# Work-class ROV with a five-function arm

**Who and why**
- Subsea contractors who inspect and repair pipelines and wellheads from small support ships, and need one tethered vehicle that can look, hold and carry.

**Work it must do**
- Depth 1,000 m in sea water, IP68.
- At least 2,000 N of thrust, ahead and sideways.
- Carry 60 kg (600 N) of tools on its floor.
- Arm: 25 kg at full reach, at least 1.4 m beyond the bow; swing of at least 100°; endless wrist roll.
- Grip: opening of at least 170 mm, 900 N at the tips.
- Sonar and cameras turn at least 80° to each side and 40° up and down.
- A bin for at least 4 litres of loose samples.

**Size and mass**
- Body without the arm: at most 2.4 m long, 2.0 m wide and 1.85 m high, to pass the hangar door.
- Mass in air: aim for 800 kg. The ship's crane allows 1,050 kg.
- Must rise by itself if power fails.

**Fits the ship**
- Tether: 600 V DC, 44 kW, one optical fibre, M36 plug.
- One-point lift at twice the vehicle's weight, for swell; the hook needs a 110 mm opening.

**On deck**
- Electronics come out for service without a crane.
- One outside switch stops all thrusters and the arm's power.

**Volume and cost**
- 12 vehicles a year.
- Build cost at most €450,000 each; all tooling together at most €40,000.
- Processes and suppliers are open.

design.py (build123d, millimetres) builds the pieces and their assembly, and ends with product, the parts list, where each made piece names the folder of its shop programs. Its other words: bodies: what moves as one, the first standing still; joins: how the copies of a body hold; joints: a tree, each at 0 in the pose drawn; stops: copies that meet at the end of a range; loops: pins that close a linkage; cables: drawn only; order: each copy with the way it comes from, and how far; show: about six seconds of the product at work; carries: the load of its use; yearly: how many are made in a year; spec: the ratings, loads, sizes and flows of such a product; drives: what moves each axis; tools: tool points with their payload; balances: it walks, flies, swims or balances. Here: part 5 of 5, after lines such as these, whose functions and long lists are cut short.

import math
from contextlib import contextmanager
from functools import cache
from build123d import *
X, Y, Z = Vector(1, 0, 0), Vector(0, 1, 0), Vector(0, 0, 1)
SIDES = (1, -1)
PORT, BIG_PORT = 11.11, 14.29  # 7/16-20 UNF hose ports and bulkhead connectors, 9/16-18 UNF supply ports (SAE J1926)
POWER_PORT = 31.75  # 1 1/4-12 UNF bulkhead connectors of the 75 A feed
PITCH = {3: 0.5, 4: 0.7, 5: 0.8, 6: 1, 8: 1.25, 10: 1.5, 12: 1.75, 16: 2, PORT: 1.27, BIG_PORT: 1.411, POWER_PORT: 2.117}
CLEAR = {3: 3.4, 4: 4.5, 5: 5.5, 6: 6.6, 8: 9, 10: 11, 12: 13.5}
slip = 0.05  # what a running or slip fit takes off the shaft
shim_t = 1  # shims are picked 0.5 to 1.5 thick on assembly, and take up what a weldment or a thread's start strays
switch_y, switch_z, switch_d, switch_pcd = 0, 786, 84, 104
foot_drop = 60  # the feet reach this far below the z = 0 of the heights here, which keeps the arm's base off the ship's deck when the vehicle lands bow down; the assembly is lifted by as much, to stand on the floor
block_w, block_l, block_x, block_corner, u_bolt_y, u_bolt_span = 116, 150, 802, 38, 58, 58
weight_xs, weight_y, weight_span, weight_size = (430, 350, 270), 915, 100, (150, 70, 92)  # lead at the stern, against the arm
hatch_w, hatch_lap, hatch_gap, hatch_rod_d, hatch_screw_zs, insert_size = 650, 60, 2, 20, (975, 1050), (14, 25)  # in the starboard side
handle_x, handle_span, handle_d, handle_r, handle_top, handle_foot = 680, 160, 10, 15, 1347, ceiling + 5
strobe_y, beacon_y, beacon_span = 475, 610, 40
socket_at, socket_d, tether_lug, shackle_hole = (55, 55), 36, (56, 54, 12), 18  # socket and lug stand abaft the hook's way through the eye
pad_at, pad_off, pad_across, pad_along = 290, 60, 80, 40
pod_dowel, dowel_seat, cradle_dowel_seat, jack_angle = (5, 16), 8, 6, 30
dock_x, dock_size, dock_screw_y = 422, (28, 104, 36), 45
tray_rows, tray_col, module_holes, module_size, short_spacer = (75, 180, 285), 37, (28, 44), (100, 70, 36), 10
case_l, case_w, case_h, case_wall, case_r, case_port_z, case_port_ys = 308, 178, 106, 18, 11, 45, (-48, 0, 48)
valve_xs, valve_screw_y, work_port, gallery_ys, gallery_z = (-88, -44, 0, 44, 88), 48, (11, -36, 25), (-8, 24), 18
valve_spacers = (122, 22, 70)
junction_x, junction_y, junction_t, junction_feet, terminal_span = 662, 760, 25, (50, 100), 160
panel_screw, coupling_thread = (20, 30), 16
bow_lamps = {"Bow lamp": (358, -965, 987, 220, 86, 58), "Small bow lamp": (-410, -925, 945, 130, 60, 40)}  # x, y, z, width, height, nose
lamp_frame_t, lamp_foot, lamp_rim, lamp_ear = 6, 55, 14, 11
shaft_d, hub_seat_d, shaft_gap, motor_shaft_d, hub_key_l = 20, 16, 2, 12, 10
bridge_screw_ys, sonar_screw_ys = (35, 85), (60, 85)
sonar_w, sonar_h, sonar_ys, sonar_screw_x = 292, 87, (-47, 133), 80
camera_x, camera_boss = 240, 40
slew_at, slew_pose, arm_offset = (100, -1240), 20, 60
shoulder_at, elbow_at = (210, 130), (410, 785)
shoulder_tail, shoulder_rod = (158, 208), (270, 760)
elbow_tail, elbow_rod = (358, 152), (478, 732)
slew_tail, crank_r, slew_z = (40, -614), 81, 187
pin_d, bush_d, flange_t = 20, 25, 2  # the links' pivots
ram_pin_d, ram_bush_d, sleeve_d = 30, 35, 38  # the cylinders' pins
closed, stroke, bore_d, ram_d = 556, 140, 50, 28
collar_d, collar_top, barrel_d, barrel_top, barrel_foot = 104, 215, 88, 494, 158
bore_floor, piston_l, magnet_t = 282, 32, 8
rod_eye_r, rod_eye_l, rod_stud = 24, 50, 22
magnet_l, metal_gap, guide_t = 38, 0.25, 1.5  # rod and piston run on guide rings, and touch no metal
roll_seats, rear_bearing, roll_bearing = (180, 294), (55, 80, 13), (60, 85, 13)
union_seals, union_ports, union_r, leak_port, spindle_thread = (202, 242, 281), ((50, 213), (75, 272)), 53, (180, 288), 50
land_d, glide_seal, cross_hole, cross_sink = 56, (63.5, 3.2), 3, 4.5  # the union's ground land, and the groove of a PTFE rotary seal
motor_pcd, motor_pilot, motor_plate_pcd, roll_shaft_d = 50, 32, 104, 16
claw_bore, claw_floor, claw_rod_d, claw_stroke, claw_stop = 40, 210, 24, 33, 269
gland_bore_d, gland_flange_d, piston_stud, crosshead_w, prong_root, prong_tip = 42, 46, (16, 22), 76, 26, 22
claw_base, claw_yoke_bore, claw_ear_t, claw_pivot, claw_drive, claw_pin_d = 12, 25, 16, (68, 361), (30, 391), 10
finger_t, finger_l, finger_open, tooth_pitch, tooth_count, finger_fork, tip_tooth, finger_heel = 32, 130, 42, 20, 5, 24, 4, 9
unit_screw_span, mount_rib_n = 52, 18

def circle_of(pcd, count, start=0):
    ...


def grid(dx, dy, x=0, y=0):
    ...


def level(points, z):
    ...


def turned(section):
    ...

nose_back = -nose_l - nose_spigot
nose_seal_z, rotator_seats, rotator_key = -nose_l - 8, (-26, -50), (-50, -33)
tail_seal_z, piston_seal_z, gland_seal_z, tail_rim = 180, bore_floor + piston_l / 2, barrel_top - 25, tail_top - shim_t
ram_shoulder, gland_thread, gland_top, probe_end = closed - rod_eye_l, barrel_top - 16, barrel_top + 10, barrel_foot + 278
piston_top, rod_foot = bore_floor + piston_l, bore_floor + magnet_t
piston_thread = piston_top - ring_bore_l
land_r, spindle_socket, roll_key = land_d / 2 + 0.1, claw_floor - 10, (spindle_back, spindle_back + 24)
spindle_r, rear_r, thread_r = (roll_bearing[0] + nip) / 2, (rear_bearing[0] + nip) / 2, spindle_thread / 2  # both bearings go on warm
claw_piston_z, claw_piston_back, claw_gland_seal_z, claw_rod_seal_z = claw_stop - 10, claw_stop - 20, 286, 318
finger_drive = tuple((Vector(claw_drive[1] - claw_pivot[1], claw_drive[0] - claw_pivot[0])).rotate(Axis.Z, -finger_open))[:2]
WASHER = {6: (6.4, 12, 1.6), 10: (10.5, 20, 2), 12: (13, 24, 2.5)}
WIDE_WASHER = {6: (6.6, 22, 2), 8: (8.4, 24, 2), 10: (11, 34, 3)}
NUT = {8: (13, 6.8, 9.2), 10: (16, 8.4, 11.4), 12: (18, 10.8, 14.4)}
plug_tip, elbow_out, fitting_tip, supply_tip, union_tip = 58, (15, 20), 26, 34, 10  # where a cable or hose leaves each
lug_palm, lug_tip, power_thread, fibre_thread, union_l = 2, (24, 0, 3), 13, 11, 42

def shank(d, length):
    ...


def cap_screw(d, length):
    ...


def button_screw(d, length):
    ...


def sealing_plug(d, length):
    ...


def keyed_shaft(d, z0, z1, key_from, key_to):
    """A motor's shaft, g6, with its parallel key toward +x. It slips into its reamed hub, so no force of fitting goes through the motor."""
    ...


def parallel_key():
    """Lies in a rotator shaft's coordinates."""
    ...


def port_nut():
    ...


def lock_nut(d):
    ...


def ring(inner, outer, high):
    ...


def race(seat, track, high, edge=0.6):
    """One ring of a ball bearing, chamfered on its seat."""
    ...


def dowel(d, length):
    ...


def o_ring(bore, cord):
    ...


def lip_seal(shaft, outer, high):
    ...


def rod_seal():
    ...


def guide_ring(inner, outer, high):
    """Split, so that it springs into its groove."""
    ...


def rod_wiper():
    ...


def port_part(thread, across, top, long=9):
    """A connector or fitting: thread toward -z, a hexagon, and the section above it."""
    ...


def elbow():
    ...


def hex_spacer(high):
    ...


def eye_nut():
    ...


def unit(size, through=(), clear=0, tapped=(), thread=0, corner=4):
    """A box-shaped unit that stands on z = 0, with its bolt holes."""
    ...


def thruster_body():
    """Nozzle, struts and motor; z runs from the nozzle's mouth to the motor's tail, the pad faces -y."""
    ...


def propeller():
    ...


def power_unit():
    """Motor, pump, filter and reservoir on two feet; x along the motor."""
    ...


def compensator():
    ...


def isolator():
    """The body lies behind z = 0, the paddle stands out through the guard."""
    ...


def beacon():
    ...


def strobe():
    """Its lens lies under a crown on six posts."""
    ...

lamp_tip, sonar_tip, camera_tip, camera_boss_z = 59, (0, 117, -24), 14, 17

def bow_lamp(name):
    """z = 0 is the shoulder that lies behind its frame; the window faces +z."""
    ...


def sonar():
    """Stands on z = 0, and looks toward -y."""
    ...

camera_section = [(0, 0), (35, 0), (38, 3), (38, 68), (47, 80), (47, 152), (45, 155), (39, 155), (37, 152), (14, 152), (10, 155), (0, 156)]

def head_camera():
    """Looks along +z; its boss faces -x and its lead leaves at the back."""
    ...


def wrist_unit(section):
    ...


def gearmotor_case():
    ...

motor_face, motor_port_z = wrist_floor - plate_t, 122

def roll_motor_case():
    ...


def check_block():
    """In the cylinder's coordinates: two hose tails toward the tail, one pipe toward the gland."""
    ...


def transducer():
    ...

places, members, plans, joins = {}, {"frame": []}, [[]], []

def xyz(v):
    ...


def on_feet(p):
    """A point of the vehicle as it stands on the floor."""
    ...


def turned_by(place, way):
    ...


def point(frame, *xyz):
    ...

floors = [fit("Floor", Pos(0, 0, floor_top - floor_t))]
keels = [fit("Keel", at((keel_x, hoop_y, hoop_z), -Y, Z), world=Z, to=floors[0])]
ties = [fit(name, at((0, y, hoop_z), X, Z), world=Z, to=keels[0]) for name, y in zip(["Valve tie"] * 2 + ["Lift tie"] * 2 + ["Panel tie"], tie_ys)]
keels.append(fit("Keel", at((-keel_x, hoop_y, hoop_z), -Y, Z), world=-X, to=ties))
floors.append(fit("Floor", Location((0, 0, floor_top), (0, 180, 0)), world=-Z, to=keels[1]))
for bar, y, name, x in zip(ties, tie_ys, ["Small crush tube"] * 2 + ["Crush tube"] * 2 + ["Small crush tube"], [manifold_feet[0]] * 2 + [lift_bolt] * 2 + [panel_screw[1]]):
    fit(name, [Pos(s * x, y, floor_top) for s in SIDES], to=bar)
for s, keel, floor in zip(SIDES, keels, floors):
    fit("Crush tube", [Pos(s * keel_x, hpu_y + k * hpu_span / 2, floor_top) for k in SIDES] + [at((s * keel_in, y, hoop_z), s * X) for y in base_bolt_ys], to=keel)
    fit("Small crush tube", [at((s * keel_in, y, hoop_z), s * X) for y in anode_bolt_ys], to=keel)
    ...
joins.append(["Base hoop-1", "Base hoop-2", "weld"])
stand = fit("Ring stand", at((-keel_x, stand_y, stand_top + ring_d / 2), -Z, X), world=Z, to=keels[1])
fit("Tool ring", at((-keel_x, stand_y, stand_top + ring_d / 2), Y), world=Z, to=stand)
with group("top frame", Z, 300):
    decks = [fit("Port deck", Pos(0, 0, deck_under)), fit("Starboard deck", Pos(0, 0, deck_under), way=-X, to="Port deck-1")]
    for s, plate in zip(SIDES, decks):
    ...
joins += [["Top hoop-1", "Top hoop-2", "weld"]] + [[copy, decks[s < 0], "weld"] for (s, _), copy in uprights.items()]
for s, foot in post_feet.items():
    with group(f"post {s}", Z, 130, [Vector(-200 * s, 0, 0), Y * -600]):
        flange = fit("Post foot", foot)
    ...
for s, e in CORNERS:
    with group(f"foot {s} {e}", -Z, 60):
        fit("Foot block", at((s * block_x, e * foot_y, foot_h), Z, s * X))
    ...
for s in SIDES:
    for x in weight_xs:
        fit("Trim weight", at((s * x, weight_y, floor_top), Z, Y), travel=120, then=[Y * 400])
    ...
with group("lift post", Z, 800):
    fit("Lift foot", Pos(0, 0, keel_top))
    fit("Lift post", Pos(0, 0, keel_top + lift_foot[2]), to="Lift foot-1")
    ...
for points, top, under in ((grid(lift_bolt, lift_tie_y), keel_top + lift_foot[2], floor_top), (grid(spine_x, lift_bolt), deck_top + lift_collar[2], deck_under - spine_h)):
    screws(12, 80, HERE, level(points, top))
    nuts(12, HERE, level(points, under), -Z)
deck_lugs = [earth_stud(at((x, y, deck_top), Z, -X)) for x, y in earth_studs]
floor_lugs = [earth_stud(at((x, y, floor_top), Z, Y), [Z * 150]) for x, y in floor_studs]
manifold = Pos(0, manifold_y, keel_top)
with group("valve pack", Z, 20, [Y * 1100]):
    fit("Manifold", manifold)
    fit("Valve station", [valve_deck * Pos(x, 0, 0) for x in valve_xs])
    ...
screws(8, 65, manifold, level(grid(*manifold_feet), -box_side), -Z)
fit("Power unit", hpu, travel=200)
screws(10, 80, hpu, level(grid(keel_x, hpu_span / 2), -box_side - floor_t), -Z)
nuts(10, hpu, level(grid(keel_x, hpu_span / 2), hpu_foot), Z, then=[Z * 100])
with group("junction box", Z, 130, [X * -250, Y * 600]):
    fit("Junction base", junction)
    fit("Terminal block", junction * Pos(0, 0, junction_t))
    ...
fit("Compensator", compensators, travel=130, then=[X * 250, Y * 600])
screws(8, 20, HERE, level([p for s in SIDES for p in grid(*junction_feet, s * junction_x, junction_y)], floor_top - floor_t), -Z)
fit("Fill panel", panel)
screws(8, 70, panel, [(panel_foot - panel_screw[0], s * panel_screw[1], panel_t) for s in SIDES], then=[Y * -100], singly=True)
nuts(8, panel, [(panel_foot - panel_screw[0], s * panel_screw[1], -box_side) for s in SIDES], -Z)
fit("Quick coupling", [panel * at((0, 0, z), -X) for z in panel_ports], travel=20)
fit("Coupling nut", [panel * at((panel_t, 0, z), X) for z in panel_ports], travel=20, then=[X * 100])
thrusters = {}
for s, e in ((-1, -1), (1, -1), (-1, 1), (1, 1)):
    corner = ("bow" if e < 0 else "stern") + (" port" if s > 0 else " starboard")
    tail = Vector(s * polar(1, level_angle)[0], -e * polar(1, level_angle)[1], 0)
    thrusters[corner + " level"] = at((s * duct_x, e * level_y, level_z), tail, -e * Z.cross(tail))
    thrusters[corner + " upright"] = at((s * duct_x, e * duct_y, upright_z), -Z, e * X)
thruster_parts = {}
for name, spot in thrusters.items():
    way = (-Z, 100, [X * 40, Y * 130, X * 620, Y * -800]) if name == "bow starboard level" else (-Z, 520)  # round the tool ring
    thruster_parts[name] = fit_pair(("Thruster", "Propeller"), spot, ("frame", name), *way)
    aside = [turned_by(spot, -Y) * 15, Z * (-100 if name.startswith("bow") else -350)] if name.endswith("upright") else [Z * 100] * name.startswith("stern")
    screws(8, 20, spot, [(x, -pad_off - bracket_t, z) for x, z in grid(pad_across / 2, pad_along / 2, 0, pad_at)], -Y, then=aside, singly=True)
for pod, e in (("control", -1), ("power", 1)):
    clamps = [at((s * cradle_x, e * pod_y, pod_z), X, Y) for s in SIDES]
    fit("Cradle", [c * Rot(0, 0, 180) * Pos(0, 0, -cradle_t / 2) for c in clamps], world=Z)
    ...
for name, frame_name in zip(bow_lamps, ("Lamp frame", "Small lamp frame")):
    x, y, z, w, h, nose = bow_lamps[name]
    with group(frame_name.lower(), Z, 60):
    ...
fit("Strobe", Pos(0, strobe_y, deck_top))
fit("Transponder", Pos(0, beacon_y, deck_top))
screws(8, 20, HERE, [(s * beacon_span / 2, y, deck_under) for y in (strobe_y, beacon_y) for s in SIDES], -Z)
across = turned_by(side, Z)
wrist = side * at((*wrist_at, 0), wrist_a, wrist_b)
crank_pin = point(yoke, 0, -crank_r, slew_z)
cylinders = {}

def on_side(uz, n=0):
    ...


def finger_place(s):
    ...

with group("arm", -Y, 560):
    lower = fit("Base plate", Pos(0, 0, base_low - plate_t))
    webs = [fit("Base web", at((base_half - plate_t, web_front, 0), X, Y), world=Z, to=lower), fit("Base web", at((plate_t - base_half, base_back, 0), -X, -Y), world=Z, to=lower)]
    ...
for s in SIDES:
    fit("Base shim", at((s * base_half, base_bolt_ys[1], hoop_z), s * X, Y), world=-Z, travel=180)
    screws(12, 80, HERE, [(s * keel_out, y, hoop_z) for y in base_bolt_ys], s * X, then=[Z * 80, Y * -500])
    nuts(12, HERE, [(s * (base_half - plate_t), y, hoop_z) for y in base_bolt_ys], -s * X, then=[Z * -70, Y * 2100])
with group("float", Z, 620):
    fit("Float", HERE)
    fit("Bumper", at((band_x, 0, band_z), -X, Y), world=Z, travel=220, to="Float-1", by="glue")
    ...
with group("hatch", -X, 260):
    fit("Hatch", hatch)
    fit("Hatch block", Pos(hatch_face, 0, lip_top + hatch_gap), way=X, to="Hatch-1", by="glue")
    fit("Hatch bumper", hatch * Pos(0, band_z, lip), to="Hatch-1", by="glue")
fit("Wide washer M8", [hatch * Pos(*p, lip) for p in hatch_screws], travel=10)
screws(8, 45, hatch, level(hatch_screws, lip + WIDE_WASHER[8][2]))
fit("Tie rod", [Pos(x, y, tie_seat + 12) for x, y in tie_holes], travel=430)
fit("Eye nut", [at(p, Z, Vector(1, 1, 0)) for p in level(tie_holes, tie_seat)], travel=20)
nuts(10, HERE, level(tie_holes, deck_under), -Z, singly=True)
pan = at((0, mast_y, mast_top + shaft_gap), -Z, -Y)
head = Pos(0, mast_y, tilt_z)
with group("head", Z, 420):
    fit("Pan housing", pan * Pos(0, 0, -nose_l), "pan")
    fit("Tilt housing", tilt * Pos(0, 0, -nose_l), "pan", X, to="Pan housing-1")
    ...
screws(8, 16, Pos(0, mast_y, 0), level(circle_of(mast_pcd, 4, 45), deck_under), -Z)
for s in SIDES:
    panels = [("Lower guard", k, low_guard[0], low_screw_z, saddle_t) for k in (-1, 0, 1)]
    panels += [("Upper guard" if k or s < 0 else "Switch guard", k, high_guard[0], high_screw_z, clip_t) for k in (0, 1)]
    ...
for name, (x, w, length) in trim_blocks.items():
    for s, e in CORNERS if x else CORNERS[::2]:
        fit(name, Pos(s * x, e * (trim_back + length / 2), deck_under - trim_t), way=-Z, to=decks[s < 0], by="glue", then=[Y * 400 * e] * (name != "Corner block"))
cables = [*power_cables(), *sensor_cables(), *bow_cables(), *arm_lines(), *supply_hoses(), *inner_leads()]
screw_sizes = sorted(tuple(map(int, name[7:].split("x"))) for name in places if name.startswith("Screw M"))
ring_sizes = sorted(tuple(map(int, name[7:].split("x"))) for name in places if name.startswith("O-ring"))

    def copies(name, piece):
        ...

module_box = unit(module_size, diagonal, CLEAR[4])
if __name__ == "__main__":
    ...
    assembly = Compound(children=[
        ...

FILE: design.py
        *copies("Supply fitting", port_part(BIG_PORT, 19, [(8.5, 0), (8.5, supply_tip), (0, supply_tip)], 11)),  # Supply fitting
        *copies("Power unit", power_unit()),  # Power unit
        *copies("Terminal block", unit((190, 70, 40), [(s * terminal_span / 2, 0) for s in SIDES], CLEAR[6])),  # Terminal block
        *copies("Power connector", port_part(POWER_PORT, 38, [(18.5, 0), (18.5, 28), (13, 46), (13, plug_tip), (0, plug_tip)], power_thread)),  # Power connector
        *copies("Fibre connector", port_part(BIG_PORT, 22, [(10.9, 0), (10.9, 28), (7.5, 44), (7.5, plug_tip), (0, plug_tip)], fibre_thread)),  # Fibre connector
        *copies("Port plug", port_part(PORT, 14, [(5.5, 0), (5.5, 6), (0, 6)])),  # Port plug
        *copies("Compensator", compensator()),  # Compensator
        *copies("Quick coupling", port_part(PORT, 19, [(9, 0), (9, 20), (6, 20), (6, 28), (7, 30), (6, 38), (0, 38)], coupling_thread)),  # Quick coupling
        *copies("Coupling nut", port_nut()),  # Coupling nut
        *copies("Thruster", thruster_body()),  # Thruster
        *copies("Propeller", propeller()),  # Propeller
        *copies("Converter", module_box),  # Converter
        *copies("Multiplexer", module_box),  # Multiplexer
        *copies("Inertial unit", module_box),  # Inertial unit
        *copies("Short spacer", hex_spacer(short_spacer)),  # Short spacer
        *copies("Depth sensor", port_part(PORT, 19, [(9, 0), (9, 40), (0, 40)])),  # Depth sensor
        *copies("Thruster drive", module_box),  # Thruster drive
        *copies("Contactor", module_box),  # Contactor
        *copies("Pump contactor", module_box),  # Pump contactor
        *copies("Fuse block", module_box),  # Fuse block
        *copies("Tray socket", unit(dock_size, [(0, s * dock_screw_y) for s in SIDES], CLEAR[4])),  # Tray socket
        *copies("Bow lamp", bow_lamp("Bow lamp")),  # Bow lamp
        *copies("Small bow lamp", bow_lamp("Small bow lamp")),  # Small bow lamp
        *copies("Strobe", strobe()),  # Strobe
        *copies("Transponder", beacon()),  # Transponder
        *copies("Stroke transducer", transducer()),  # Stroke transducer
        *copies("Position magnet", ring(13.5, 17.4, magnet_l)),  # Position magnet
        *copies("Rod seal", rod_seal()),  # Rod seal
        *copies("Rod wiper", rod_wiper()),  # Rod wiper
        *copies("Rod guide", guide_ring(ram_d + slip, ram_d + 2 * guide_t, 14.9)),  # Rod guide
        *copies("Piston seal", ring(42.2, bore_d + 0.6, 3.1)),  # Piston seal
        *copies("Piston guide", guide_ring(bore_d - 2 * guide_t, bore_d - slip, 5.5)),  # Piston guide
        *copies("Tail shim", ring(76.5, 95, shim_t)),  # Tail shim
        *copies("Pivot shim", ring(pin_d + 0.1, 28, shim_t)),  # Pivot shim
        *copies("Ram shim", ring(ram_pin_d + 0.1, 42, shim_t)),  # Ram shim
        *copies("Check block", check_block()),  # Check block
        *copies("Pipe elbow", elbow()),  # Pipe elbow
        *copies("Elbow connector", elbow()),  # Elbow connector
        *copies("Bonded seal", ring(8.7, 14, 1)),  # Bonded seal
        *copies("Bulkhead union", port_part(PORT, 14, [(5.5, 0), (5.5, union_tip), (0, union_tip)], union_l)),  # Bulkhead union
        *copies("Sealing plug", sealing_plug(6, 8)),  # Sealing plug
        *copies("Roll bearing inner", race(60, 69, 13)),  # Roll bearing inner
        *copies("Roll bearing outer", race(85, 69.1, 13)),  # Roll bearing outer
        *copies("Rear bearing inner", race(55, 64, 13)),  # Rear bearing inner
        *copies("Rear bearing outer", race(80, 64.1, 13)),  # Rear bearing outer
        *copies("Rotary seal", ring(land_d - 0.6, glide_seal[0] + 0.3, glide_seal[1] - 0.1)),  # Rotary seal
        *copies("Bearing nut", turned([(thread_r, 0), (35, 0), (35, 8), (30.5, 11), (thread_r, 11)])),  # Bearing nut
        *copies("Roll seal", lip_seal(70, 85, 8)),  # Roll seal
        *copies("Roll motor", roll_motor_case()),  # Roll motor
        *copies("Roll motor shaft", keyed_shaft(roll_shaft_d, motor_face + 4, motor_face + 44, roll_key[0] + 1, roll_key[1] - 1)),  # Roll motor shaft

        *copies("Wrist camera", wrist_unit(camera_section)),  # Wrist camera
        *copies("Wrist lamp", wrist_unit([(0, 0), (36, 0), (36, 8), (35, 9), (35, 98), (33, 100), (28, 100), (27, 97), (0, 97)])),  # Wrist lamp
        *copies("Tie rod", turned([*shank(10, 420), (0, 0)])),  # Tie rod
        *copies("Eye nut", eye_nut()),  # Eye nut
        *copies("Rotator bearing inner", race(20, 27, 12)),  # Rotator bearing inner
        *copies("Rotator bearing outer", race(42, 27.1, 12)),  # Rotator bearing outer
        *copies("Gearmotor", gearmotor_case()),  # Gearmotor
        *copies("Gearmotor shaft", keyed_shaft(motor_shaft_d, nose_back, nose_back + 26, rotator_key[0] + 1, rotator_key[1] - 1)),  # Gearmotor shaft
        *copies("Rotator seal", lip_seal(20, 35, 7)),  # Rotator seal
        *copies("Hub key", parallel_key()),  # Hub key
        *copies("Head camera", head_camera()),  # Head camera
        *copies("Sonar", sonar()),  # Sonar
        *copies("Stop switch", isolator()),  # Stop switch
        *copies("Washer M12", ring(*WASHER[12])),  # Washer M12
        *copies("Screw M12x80", cap_screw(12, 80)),  # Screw M12x80
        *copies("Screw M12x140", cap_screw(12, 140)),  # Screw M12x140
        *copies("Nut M8", lock_nut(8)),  # Nut M8
        *copies("Screw M8x20", cap_screw(8, 20)),  # Screw M8x20
        *copies("Screw M8x80", cap_screw(8, 80)),  # Screw M8x80
        *copies("Nut M12", lock_nut(12)),  # Nut M12
        *copies("Screw M6x8", cap_screw(6, 8)),  # Screw M6x8
        *copies("Screw M5x70", cap_screw(5, 70)),  # Screw M5x70
        *copies("Screw M4x8", cap_screw(4, 8)),  # Screw M4x8
        *copies("Washer M6", ring(*WASHER[6])),  # Washer M6
        *copies("Screw M6x140", cap_screw(6, 140)),  # Screw M6x140
        *copies("Screw M6x130", cap_screw(6, 130)),  # Screw M6x130
        *copies("Screw M6x35", cap_screw(6, 35)),  # Screw M6x35
        *copies("Screw M8x65", cap_screw(8, 65)),  # Screw M8x65
        *copies("Screw M10x80", cap_screw(10, 80)),  # Screw M10x80
        *copies("Screw M10x35", cap_screw(10, 35)),  # Screw M10x35
        *copies("Nut M10", lock_nut(10)),  # Nut M10
        *copies("Screw M6x50", cap_screw(6, 50)),  # Screw M6x50
        *copies("Screw M8x70", cap_screw(8, 70)),  # Screw M8x70
        *copies("O-ring 171x3", o_ring(171, 3)),  # O-ring 171x3
        *copies("Screw M6x16", cap_screw(6, 16)),  # Screw M6x16
        *copies("Screw M4x40", cap_screw(4, 40)),  # Screw M4x40
        *copies("Screw M6x25", cap_screw(6, 25)),  # Screw M6x25
        *copies("Washer M10", ring(*WASHER[10])),  # Washer M10
        *copies("Screw M10x250", cap_screw(10, 250)),  # Screw M10x250
        *copies("Screw M6x12", cap_screw(6, 12)),  # Screw M6x12
        *copies("O-ring 73x2", o_ring(73, 2)),  # O-ring 73x2
        *copies("O-ring 17x2", o_ring(17, 2)),  # O-ring 17x2
        *copies("O-ring 45x3", o_ring(45, 3)),  # O-ring 45x3
        *copies("Screw M5x40", cap_screw(5, 40)),  # Screw M5x40
        *copies("Wide washer M10", ring(*WIDE_WASHER[10])),  # Wide washer M10
        *copies("Button screw M10x20", button_screw(10, 20)),  # Button screw M10x20
        *copies("Wide washer M8", ring(*WIDE_WASHER[8])),  # Wide washer M8
        *copies("Wide washer M6", ring(*WIDE_WASHER[6])),  # Wide washer M6
        *copies("Button screw M6x16", button_screw(6, 16)),  # Button screw M6x16
        *copies("Button screw M8x16", button_screw(8, 16)),  # Button screw M8x16
        *copies("Screw M8x45", cap_screw(8, 45)),  # Screw M8x45
        *copies("O-ring 113x2", o_ring(113, 2)),  # O-ring 113x2
        *copies("O-ring 37x3", o_ring(37, 3)),  # O-ring 37x3
        *copies("O-ring 35x3", o_ring(35, 3)),  # O-ring 35x3
        *copies("O-ring 23x2", o_ring(23, 2)),  # O-ring 23x2
        *copies("O-ring 121x2", o_ring(121, 2)),  # O-ring 121x2
        *copies("Dowel 10x32", dowel(10, 32)),  # Dowel 10x32
        *copies("Dowel 5x16", dowel(*pod_dowel)),  # Dowel 5x16
        *copies("Screw M5x20", cap_screw(5, 20)),  # Screw M5x20
        *copies("Screw M6x20", cap_screw(6, 20)),  # Screw M6x20
        *copies("Screw M4x12", cap_screw(4, 12)),  # Screw M4x12
        *copies("Screw M4x16", cap_screw(4, 16)),  # Screw M4x16
        *copies("O-ring 61x3", o_ring(61, 3)),  # O-ring 61x3
        *copies("Screw M8x16", cap_screw(8, 16)),  # Screw M8x16
        *copies("Button screw M8x25", button_screw(8, 25)),  # Button screw M8x25
        *copies("Button screw M8x20", button_screw(8, 20)),  # Button screw M8x20
    ])

AL, SHEET, SS, BRONZE = "aluminium 6061-T6", "aluminium 5052-H32", "stainless steel 316", "phosphor bronze"
BLACK, ANODISED, ORANGE, TEAL, DARK_STEEL = "#18191b paint", "black anodised", "#ee5a24 plastic", "#1b93a8 paint", "blackened steel"


def thread(male, d, start, end, pitch=None):
    return {"male": male, "d": d, "pitch": pitch or PITCH[d], "from": list(start), "to": list(end)}


def axial(male, d, z0, z1, pitch=None):
    return thread(male, d, (0, 0, z0), (0, 0, z1), pitch)


def tapped(d, points, along, depth):
    return [thread(False, d, p, Vector(p) + along * depth) for p in points]


def bought(what, grams, finish=ANODISED, material=AL, threads=()):
    return {"bought": what, "grams": grams, "finish": finish, "material": material, **({"threads": list(threads)} if threads else {})}


def feet(span):
    return tapped(8, [(s * span / 2, 0, 0) for s in SIDES], Z, 18)


made = {
    (AL, BLACK): ["Base hoop", "Top hoop", "Upright", "Cross tube", "Keel", "Lift tie", "Valve tie", "Panel tie", "Spine", "Beam", "Post beam", "Deck stub", "Grille rod", "Post foot", "Thruster post", "Thruster hanger", "Bracket arm",
                  "Crush tube", "Short crush tube", "Small crush tube", "Guard clip", "Guard saddle", "Hoop band", "Plate tab", "Ring stand", "Tool ring", "Foot block"],
    (SHEET, BLACK): ["Floor", "Port deck", "Starboard deck", "Post cap", "Thruster bracket", "Lower guard", "Upper guard", "Switch guard", "Fill panel", "Lamp frame", "Small lamp frame", "Lamp hood"],
    (SHEET, ANODISED): ["Camera mount", "Mount rib", "Pot floor", "Base shim"],
    (SHEET, "aluminium"): ["Tray"],
    (AL, ANODISED): ["Housing tube", "Housing cap", "Power cap", "Control cap", "Valve case", "Junction case", "Case lid", "Manifold", "Junction base", "Mast", "Mast foot", "Mast cap", "Pan housing", "Tilt housing", "Rotator nose", "Drive cheek", "Idle cheek", "Bridge",
                     "Camera arm", "Base plate", "Base web", "Sample pot", "Yoke deck", "Yoke wall", "Yoke lug", "Yoke post", "Slew crank", "Arm plate", "Arm brace", "Forearm", "Elbow hub", "Cylinder tail",
                     "Cylinder barrel", "Cylinder gland", "Wrist cap", "Motor housing", "Bearing housing", "Motor plate"],
    (SS, "stainless steel"): ["Lift post", "Lift foot", "Lift collar", "Rotator shaft"],
    (SS, DARK_STEEL): ["Lift head", "Lifting eye", "Tether lug", "Handle", "Kingpin", "Anchor pin", "Tail pin", "Eye pin", "Arm pin", "Ram pin", "Rod eye", "Claw yoke", "Crosshead", "Finger"],
    (SS, "chrome"): ["Piston rod", "Spindle"],
    (BRONZE, "bronze"): ["Piston", "Claw piston", "Claw gland", "Claw bush", "Claw slipper"],
    ("phenolic laminate", "dark grey plastic"): ["Bush", "Ram bush"],  # a marine bearing grade: it runs in water, and keeps the steel pins from the aluminium
    ("acetal (POM)", "black plastic"): ["Foot", "Long sleeve", "Short sleeve", "Slew sleeve", "Thrust ring", "Tray runner"],
    ("foam", ORANGE): ["Float", "Side slab", "Bow slab", "Lamp slab", "Hatch", "Hatch block", "Centre block", "Middle block", "Corner block"],  # syntactic foam of 385 kg/m3
    ("PP", ORANGE): ["Side plate"],
    ("PP", "black plastic"): ["Cradle"],
    ("rubber EPDM", "black rubber"): ["Bumper", "Hatch bumper"],
    ("rubber NBR", "black rubber"): ["Case gasket"],
    ("FR4", "green"): ["Control board", "Valve board"],
}
pieces = {name: {"folder": name.lower().replace(" ", "_"), "material": material, "finish": finish} for (material, finish), names in made.items() for name in names}
for name, threads in {
    "Cylinder tail": [axial(False, 72, 157, 175, 2)],
    "Cylinder barrel": [axial(True, 72, barrel_foot, 171, 2), axial(False, 56, gland_thread + 2, barrel_top, 2)],
    "Cylinder gland": [axial(True, 56, gland_thread, barrel_top - 4, 2)],
    "Piston": [axial(False, 20, bore_floor, piston_thread, 1.5)],
    "Piston rod": [axial(True, 20, rod_foot, piston_thread, 1.5), axial(True, 16, ram_shoulder + 4, ram_shoulder + rod_stud)],
    "Rod eye": tapped(16, [(0, -rod_eye_l, 0)], Y, rod_stud + 2),
    "Claw piston": [axial(True, piston_stud[0], claw_stop + 4, claw_stop + piston_stud[1])],
    "Crosshead": [axial(False, piston_stud[0], claw_stop, claw_stop + piston_stud[1] + 3)],
    "Handle": [thread(True, 10, (s * handle_span / 2, 0, 0), (s * handle_span / 2, 25, 0)) for s in SIDES],
}.items():
    pieces[name]["threads"] = threads

port_thread = [axial(True, PORT, 0, -9)]
THRUSTER = "ducted subsea thruster 600 V 5 kW 80 kgf, brushless in oil, with its own pressure compensator"
GEARMOTOR = "pressure-tolerant geared servo motor 24 V 60 W, 113:1, to run in oil at 100 bar, with potted driver, wet brake and magnetic encoder"
ROLL_MOTOR = "hydraulic orbital motor 50 cm3 with angle sensor"
pieces |= {f"Screw M{d}x{length}": {"bought": f"ISO4762 M{d}x{length}", "finish": DARK_STEEL, "material": SS} for d, length in screw_sizes}
pieces |= {f"O-ring {bore}x{cord}": {"bought": f"ORING {bore}x{cord}", "material": "rubber NBR"} for bore, cord in ring_sizes}
pieces |= {f"Washer M{d}": {"bought": f"ISO7089 M{d}", "finish": DARK_STEEL, "material": SS} for d in WASHER}
pieces |= {f"Nut M{d}": {"bought": f"ISO7040 M{d}", "finish": DARK_STEEL, "material": SS} for d in NUT}
pieces |= {name: {"bought": what, "finish": DARK_STEEL, "material": SS} for name, what in {
    **{"Button screw " + size: "ISO7380 " + size for size in ("M6x16", "M8x16", "M8x20", "M8x25", "M10x20")}, "Dowel 10x32": "ISO2338 10x32", "Dowel 5x16": "ISO2338 5x16", "Tie rod": "ROD M10x420"}.items()}
pieces |= {
    "Wide washer M6": bought("wide washer DIN 440 M6", 5, DARK_STEEL, SS),
    "Pivot shim": bought("shim ring DIN 988 20x28x1", 2.4, "stainless steel", SS),
    "Ram shim": bought("shim ring DIN 988 30x42x1", 5.3, "stainless steel", SS),
    "Tail shim": bought("peelable laminated shim ring 76.5x95x1", 7),
    "Hub key": bought("parallel key DIN 6885 A 5x5x10", 1.8, "stainless steel", SS),
    "Rod seal": bought("U-cup rod seal 28x36x5.8, 160 bar", 2, "black rubber", "rubber NBR"),
    "Rod wiper": bought("rod wiper 28x36x5", 3, "black rubber", "rubber NBR"),
    "Piston seal": bought("double-acting piston seal 50x42.5x3.2, PTFE ring on an O-ring", 2.5, "black rubber", "rubber NBR"),
    "Rod guide": bought("split guide ring 28x31x15, bronze-filled PTFE", 6, "brown plastic", "PTFE") | {"flexible": True},
    "Piston guide": bought("split guide ring 50x47x5.6, bronze-filled PTFE", 4, "brown plastic", "PTFE") | {"flexible": True},
    "Wide washer M8": bought("wide washer DIN 9021 M8", 6, DARK_STEEL, SS),
    "Wide washer M10": bought("wide washer DIN 440 M10", 19, DARK_STEEL, SS),
    "Bonded seal": bought("bonded sealing washer M8, 8.7x14x1, NBR lip", 1, "stainless steel", SS),
    "Sealing plug": bought("taper sealing plug DIN 906 M6x1", 1.2, DARK_STEEL, SS, [axial(True, 6, 0, -8)]),
    "Earth lug": bought("ring terminal M6 for 6 mm2, tinned", 4, "tin", "copper"),
    "Coupling nut": bought("bulkhead nut 7/16-20", 7, "stainless steel", SS, [axial(False, PORT, 0, 6)]),
    "Position magnet": bought("position magnet ring 17.4x13.5x7.9 at the tip of its 38 mm polyamide carrier", 8, "grey plastic", "PA6"),
    "Eye nut": bought("eye nut DIN 582 M10", 85, DARK_STEEL, SS, [axial(False, 10, 0, 12.5)]),
    "U-bolt": bought("U-bolt M8 for 50 mm tube", 100, DARK_STEEL, SS, [thread(True, 8, (s * u_bolt_span / 2, -83, 0), (s * u_bolt_span / 2, -50, 0)) for s in SIDES]),
    "Trim weight": bought("lead trim weight 11 kg, coated", 10900, BLACK, "lead", feet(weight_span)),
    "Anode": bought("zinc anode 1 kg", 950, "zinc", "zinc"),
    "Disc anode": bought("zinc disc anode 32 x 12", 65, "zinc", "zinc"),
    "Insert M8": bought("bonded threaded insert M8, 14 x 25", 20, "stainless steel", SS, [axial(False, 8, 0, insert_size[1])]),
    "Leak probe": bought("water leak probe 5 V, two pins", 3, "grey plastic", "PA6"),
    "Thruster": bought(THRUSTER, 14000, threads=tapped(8, [(x, -pad_off, z) for x, z in grid(pad_across / 2, pad_along / 2, 0, pad_at)], Y, 16)),
    "Propeller": bought(THRUSTER, 1000),
    "Thruster drive": bought("sensorless brushless motor drive 600 V 15 A, bears 900 V, isolated RS485, potted", 480, "aluminium"),
    "Contactor": bought("main contactor 900 V 100 A with precharge, coil 24 V", 450, "black plastic", "PBT-GF30 V0"),
    "Pump contactor": bought("sealed contactor 900 V 20 A with precharge, coil 24 V", 300, "black plastic", "PBT-GF30 V0"),
    "Fuse block": bought("fused distribution block 1000 V 100 A, eight ways of 16 A and one of 8 A", 350, "grey plastic", "PA6 V0"),
    "Tray socket": bought("keyed modular connector with latching plug, 48 contacts of 1000 V 16 A", 150, "grey plastic", "PC V0"),
    "Converter": bought("isolated DC converter 600 V to 24 V 600 W, bears 900 V, fused", 600, "aluminium"),
    "Multiplexer": bought("fibre multiplexer 24 V 8 W, Ethernet, video and RS485", 300, "blue paint"),
    "Inertial unit": bought("inertial unit with compass 24 V 2 W", 300, "red paint"),
    "Depth sensor": bought("pressure sensor 100 bar 24 V, 7/16-20", 90, "stainless steel", SS, port_thread),
    # Each connector and its plug, and each fitting and its hose's ferrule, are drawn as one piece with the seal under its hexagon
    "Connector": bought("keyed subsea bulkhead connector with plug, 7/16-20, 8 contacts of 1000 V 10 A", 60, "black rubber", SS, port_thread),
    "Power connector": bought("keyed subsea power connector with plug, 1 1/4-12, 3 contacts of 1000 V 100 A and one fibre", 450, "black rubber", SS, [axial(True, POWER_PORT, 0, -power_thread)]),
    "Fibre connector": bought("keyed subsea electro-optical connector with plug, 9/16-18, 3 contacts of 1000 V 10 A and one fibre", 110, "black rubber", SS, [axial(True, BIG_PORT, 0, -fibre_thread)]),
    "Elbow connector": bought("keyed subsea elbow connector with plug, 7/16-20", 35, ANODISED, SS, port_thread),
    "Tether socket": bought("electro-optical tether socket M36, 1000 V 100 A", 650, DARK_STEEL, SS, [axial(True, socket_d, 0, -30, 1.5)]),
    "Socket nut": bought("lock nut M36x1.5", 55, DARK_STEEL, SS, [axial(False, socket_d, 0, 8, 1.5)]),
    "Hose fitting": bought("hose fitting 7/16-20", 28, "stainless steel", SS, port_thread),
    "Bulkhead union": bought("long bulkhead union 7/16-20, a 37 degree hose nipple at each end", 35, DARK_STEEL, SS, [axial(True, PORT, 0, -union_l)]),
    "Pipe elbow": bought("pipe elbow 7/16-20", 40, DARK_STEEL, SS, port_thread),
    "Port plug": bought("port plug 7/16-20", 15, "stainless steel", SS, port_thread),
    "Supply fitting": bought("hose fitting 9/16-18", 70, "stainless steel", SS, [axial(True, BIG_PORT, 0, -11)]),
    "Quick coupling": bought("bulkhead quick coupling with hose tail, 7/16-20", 85, "stainless steel", SS, [axial(True, PORT, 0, -coupling_thread)]),
    "Power unit": bought("subsea hydraulic power unit 600 V 3 kW, 100 bar 14 l/min, pressure-compensated, with its drive that bears 900 V, filter and relief valve", 38000),
    "Compensator": bought("spring-loaded oil compensator 2.7 l with level sensor 24 V, 4 to 20 mA", 6500, threads=feet(2 * junction_feet[0])),
    "Valve station": bought("miniature proportional valve 24 V 0.7 A with a settable relief on each work port", 1300, "steel", "mild steel S235"),
    "Check block": bought("dual load-holding valve block 210 bar with settable reliefs", 620),
    "Stroke transducer": bought("in-cylinder magnetostrictive transducer 24 V, M18x1.5, range 200 mm after a null zone of 40, dead zone 38", 380, "stainless steel", SS, [axial(True, 18, 0, 14, 1.5)]),
    "Terminal block": bought("terminal block 1000 V 125 A with pressure-tolerant fuses of 100 A and 4 A, and fibre splice tray", 600, "grey plastic", "PA6 V0"),
    "Long spacer": bought("hexagon spacer M4x70", 24, "brass", "brass C360", [axial(True, 4, 0, -6), axial(False, 4, valve_spacers[2] - 8, valve_spacers[2])]),
    "Short spacer": bought("hexagon spacer M4x10", 3, "brass", "brass C360", [axial(True, 4, 0, -4), axial(False, 4, short_spacer - 8, short_spacer)]),
    "Stop switch": bought("subsea paddle stop switch 24 V 3 A", 1300, threads=tapped(6, level(circle_of(switch_pcd, 4, 45), 0), -Z, 15)),
    "Strobe": bought("xenon recovery strobe with its own cells", 3800, threads=feet(beacon_span)),
    "Transponder": bought("acoustic transponder with guard and its own cells", 4200, threads=feet(beacon_span)),
    **{name: bought(f"subsea LED lamp 24 V {watts} W", grams, TEAL, threads=tapped(6, [(s * bow_lamps[name][3] / 4, bow_lamps[name][4] / 2 + lamp_ear, 0) for s in SIDES], -Z, 15))
       for name, watts, grams in (("Bow lamp", 120, 3200), ("Small bow lamp", 60, 1100))},
    "Sonar": bought("imaging sonar 24 V 30 W", 6200, "#2c2d2f paint", threads=tapped(6, level([(s * sonar_screw_x, y) for s in SIDES for y in sonar_screw_ys], 0), Z, 12)),
    "Head camera": bought("subsea HD camera 24 V 6 W", 1400, threads=tapped(8, [(-camera_boss, 0, camera_boss_z)], X, 15)),
    "Wrist camera": bought("subsea HD camera 24 V 6 W with tail lead", 1400, threads=tapped(5, [(s * unit_screw_span / 2, 0, 0) for s in SIDES], Z, 13)),
    "Wrist lamp": bought("subsea LED lamp 24 V 30 W", 650, threads=tapped(5, [(s * unit_screw_span / 2, 0, 0) for s in SIDES], Z, 13)),
    "Gearmotor": bought(GEARMOTOR, 850, "aluminium"),
    "Gearmotor shaft": bought(GEARMOTOR, 16, "steel", "steel C45"),
    "Rotator bearing inner": {"bought": "BEARING 6004"},
    "Rotator bearing outer": {"bought": "BEARING 6004"},
    "Rotator seal": bought("shaft seal 20x35x7", 4, "black rubber", "rubber NBR"),
    "Roll motor": bought(ROLL_MOTOR, 2300, "blue paint", "cast iron", tapped(6, level(circle_of(motor_pcd, 3), motor_face), -Z, 15)),
    "Roll motor shaft": bought(ROLL_MOTOR, 55, "steel", "steel C45"),
    "Roll bearing inner": bought("ball bearing 6912, 60x85x13", 80, "steel", "bearing steel 100Cr6"),
    "Roll bearing outer": bought("ball bearing 6912, 60x85x13", 130, "steel", "bearing steel 100Cr6"),
    "Rear bearing inner": bought("ball bearing 6911, 55x80x13", 70, "steel", "bearing steel 100Cr6"),
    "Rear bearing outer": bought("ball bearing 6911, 55x80x13", 120, "steel", "bearing steel 100Cr6"),
    "Rotary seal": bought("double-acting rotary glide seal 56x63.5x3.2, 200 bar, carbon-filled PTFE ring on an O-ring", 3.5, "black rubber", "rubber NBR"),
    "Bearing nut": bought("bearing lock nut KM10, M50x1.5", 140, "steel", "steel C45", [axial(False, spindle_thread, 0, 11, 1.5)]),
    "Roll seal": bought("shaft seal 70x85x8", 13, "black rubber", "rubber NBR"),
}


# ================================================================ joints
def joint(name, kind, on, moves, origin, axis, span=None):
    return {"name": name, "type": kind, "on": on, "moves": moves, "at": on_feet(origin), "axis": xyz(axis), **({"range": span} if span else {})}


def swing(pivot, tail, eye, sense):
    """The turn of a link that its cylinder's stroke gives."""
    a, b = math.dist(pivot, tail), math.dist(pivot, eye)
    opening = [math.degrees(math.acos((a * a + b * b - c * c) / (2 * a * b))) for c in (math.dist(tail, eye), closed, closed + stroke)]
    return sorted(math.trunc(10 * sense * (end - opening[0])) / 10 for end in opening[1:])


roll_axis = turned_by(wrist, Z)
joints = [
    joint("slew", "hinge", "frame", "yoke", (*slew_at, slew_z), -Z, swing(slew_at, slew_tail, tuple(crank_pin)[:2], -1)),
    joint("shoulder", "hinge", "yoke", "upper arm", on_side(shoulder_at).position, across, swing(shoulder_at, shoulder_tail, shoulder_rod, -1)),
    joint("elbow", "hinge", "upper arm", "forearm", on_side(elbow_at).position, across, swing(elbow_at, elbow_tail, elbow_rod, 1)),
    joint("wrist roll", "hinge", "forearm", "claw", point(wrist, 0, 0, roll_seats[1]), roll_axis),
    joint("grip", "slide", "claw", "claw rod", point(wrist, 0, 0, claw_piston_z), -roll_axis, [0, claw_stroke]),
    *[joint(body, "hinge", "claw", body, finger_place(s).position, turned_by(finger_place(s), -Z), [0, finger_open]) for s, body in zip(SIDES, ("upper finger", "lower finger"))],
    joint("pan", "hinge", "frame", "pan", pan.position, Z, [-90, 90]),
    joint("tilt", "hinge", "pan", "tilt", head.position, -X, [-45, 45]),
    *[joint(name, "hinge", "frame", name, point(spot, 0, 0, 66), turned_by(spot, Z)) for name, spot in thrusters.items()],
]
slipper_travel = math.ceil(claw_drive[0] - claw_pivot[0] + math.dist(claw_pivot, claw_drive))
loops = []
for s, body in zip(SIDES, ("upper", "lower")):
    drive_pin = point(finger_place(s), *finger_drive, 0)
    joints.append(joint(body + " slipper", "slide", "claw rod", body + " slipper", drive_pin, turned_by(wrist, -s * X), [-0.3, slipper_travel]))
    loops.append({"between": [body + " slipper", body + " finger"], "at": on_feet(drive_pin), "axis": xyz(across)})
stops = [{"joint": "grip", "at": 0, "between": ["Claw piston-1", "Claw gland-1"]}, {"joint": "grip", "at": claw_stroke, "between": ["Claw piston-1", "Spindle-1"]}]
for name, on, moves, sway in (("slew", "frame", "yoke", [-15, 15]), ("shoulder", "yoke", "upper arm", [-95, 10]), ("elbow", "upper arm", "forearm", [-15, 15])):
    c = cylinders[name]
    ends = [round(-c["out"], 3), round(stroke - c["out"], 3)]
    joints += [joint(name + " tail", "hinge", on, name + " barrel", c["tail"], c["axis"], sway),
               joint(name + " stroke", "slide", name + " barrel", name + " rod", point(c["spot"], 0, 0, gland_seal_z), c["along"], ends)]
    loops.append({"between": [name + " rod", moves], "at": on_feet(c["eye"]), "axis": xyz(c["axis"])})
    stops += [{"joint": name + " stroke", "at": end, "between": [c["piston"], c[part]]} for end, part in zip(ends, ("barrel", "gland"))]

# A cylinder pulls 13.4 kN at 100 bar, and pushes 13.7 kN at the 70 bar to which its valve's relief is set. At the weakest place of its range that is
# 500 N m in slew, 770 at the shoulder and 500 at the elbow. The claw shuts at 100 bar and opens at 15.
# "brake" on a cylinder is its load-holding valve, which gives way at 110 bar on the rod's side and 75 on the piston's
drives = [{"joint": name + " stroke", "by": [c["barrel"], c["piston"]], "rated": 13400, "peak": 13700, "speed": 32, "brake": True} for name, c in cylinders.items()]
drives += [
    {"joint": "wrist roll", "by": roll_motor, "rated": 55, "peak": 55, "speed": 120},  # 50 cm3 at 100 bar and 85%, less 12 N m of seal drag
    {"joint": "grip", "by": ["Spindle-1", "Claw piston-1"], "rated": 8000, "peak": 8040, "speed": 22},
    {"joint": "pan", "by": pan_motor, "rated": 12, "peak": 15, "speed": 30, "brake": True},
    {"joint": "tilt", "by": tilt_motor, "rated": 12, "peak": 15, "speed": 30, "brake": True},
    *[{"joint": name, "by": parts, "rated": 30, "peak": 40, "speed": 9000} for name, parts in thruster_parts.items()],
]


def stroke_for(hinge, angle):
    """How far a cylinder runs to turn its link by angle."""
    c, pivot = cylinders[hinge["name"]], Vector(hinge["at"]) - Z * foot_drop
    eye = pivot + (c["eye"] - pivot).rotate(Axis((0, 0, 0), hinge["axis"]), angle)
    return round((eye - c["tail"]).length - closed - c["out"], 1) + 0


def pose(seconds, turns, angles, *values):
    strokes = {hinge["name"] + " stroke": stroke_for(hinge, angle) for hinge, angle in zip(joints, angles)}
    return {"move": {name: 360 * turns for name in thrusters} | strokes | dict(zip(("wrist roll", "grip", "pan", "tilt"), values)), "seconds": seconds}


product = {
    "name": "Work-class ROV with a five-function arm",
    "yearly": 12,
    "pieces": pieces,
    "bodies": members,
    "joins": joins,
    "joints": joints,
    "loops": loops,
    "stops": stops,
    "drives": drives,
    "tools": [{"on": "Claw yoke-1", "at": on_feet(point(wrist, 0, 0, claw_pivot[1] + finger_l - 20)), "payload_kg": 25}],
    "balances": True,
    "cables": cables,
    "order": plans[0],
    "show": [
        pose(1.4, 2, (-20, -5, 45), 0, 0, -25, -30),
        pose(1.4, 4, (-20, -48, 70), 90, 0, 0, -30),
        pose(0.8, 5, (-20, -48, 70), 90, claw_stroke, 0, -30),
        pose(1.6, 7, (-62, -15, 30), 360, claw_stroke, 45, -15),
        pose(1.6, 9, (0, 0, 0), 360, 0, 0, 0),
    ],
    "carries": [{"on": ["Floor-1", "Floor-2"], "newtons": 600}],
    "spec": {"grams": 800000, "volts": 600, "watts": 44000, "ip": 68,
             "loads": [{"on": "Lifting eye-1", "newtons": 18600, "way": [0, 0, 1]},  # twice its weight, in a swell
                       {"on": "Tether lug-1", "newtons": 8000, "way": [0, 0.7, 0.7]},  # twice its full thrust
                       *[{"on": body, "newtons": 785, "way": xyz(turned_by(thrusters[name], Z))} for name, (body, _) in thruster_parts.items()],
                       {"in": "Cylinder barrel-1", "bar": 110}, {"in": "Spindle-1", "bar": 100}],
             "flows": [{"of": "oil", "bar": bar, "bore": 10, **{end: on_feet(point(manifold, s * (case_l / 2 - 15), y, gallery_z)) for end, s in zip(("in", "out"), SIDES)}} for y, bar in zip(gallery_ys, (100, 2))]},
}
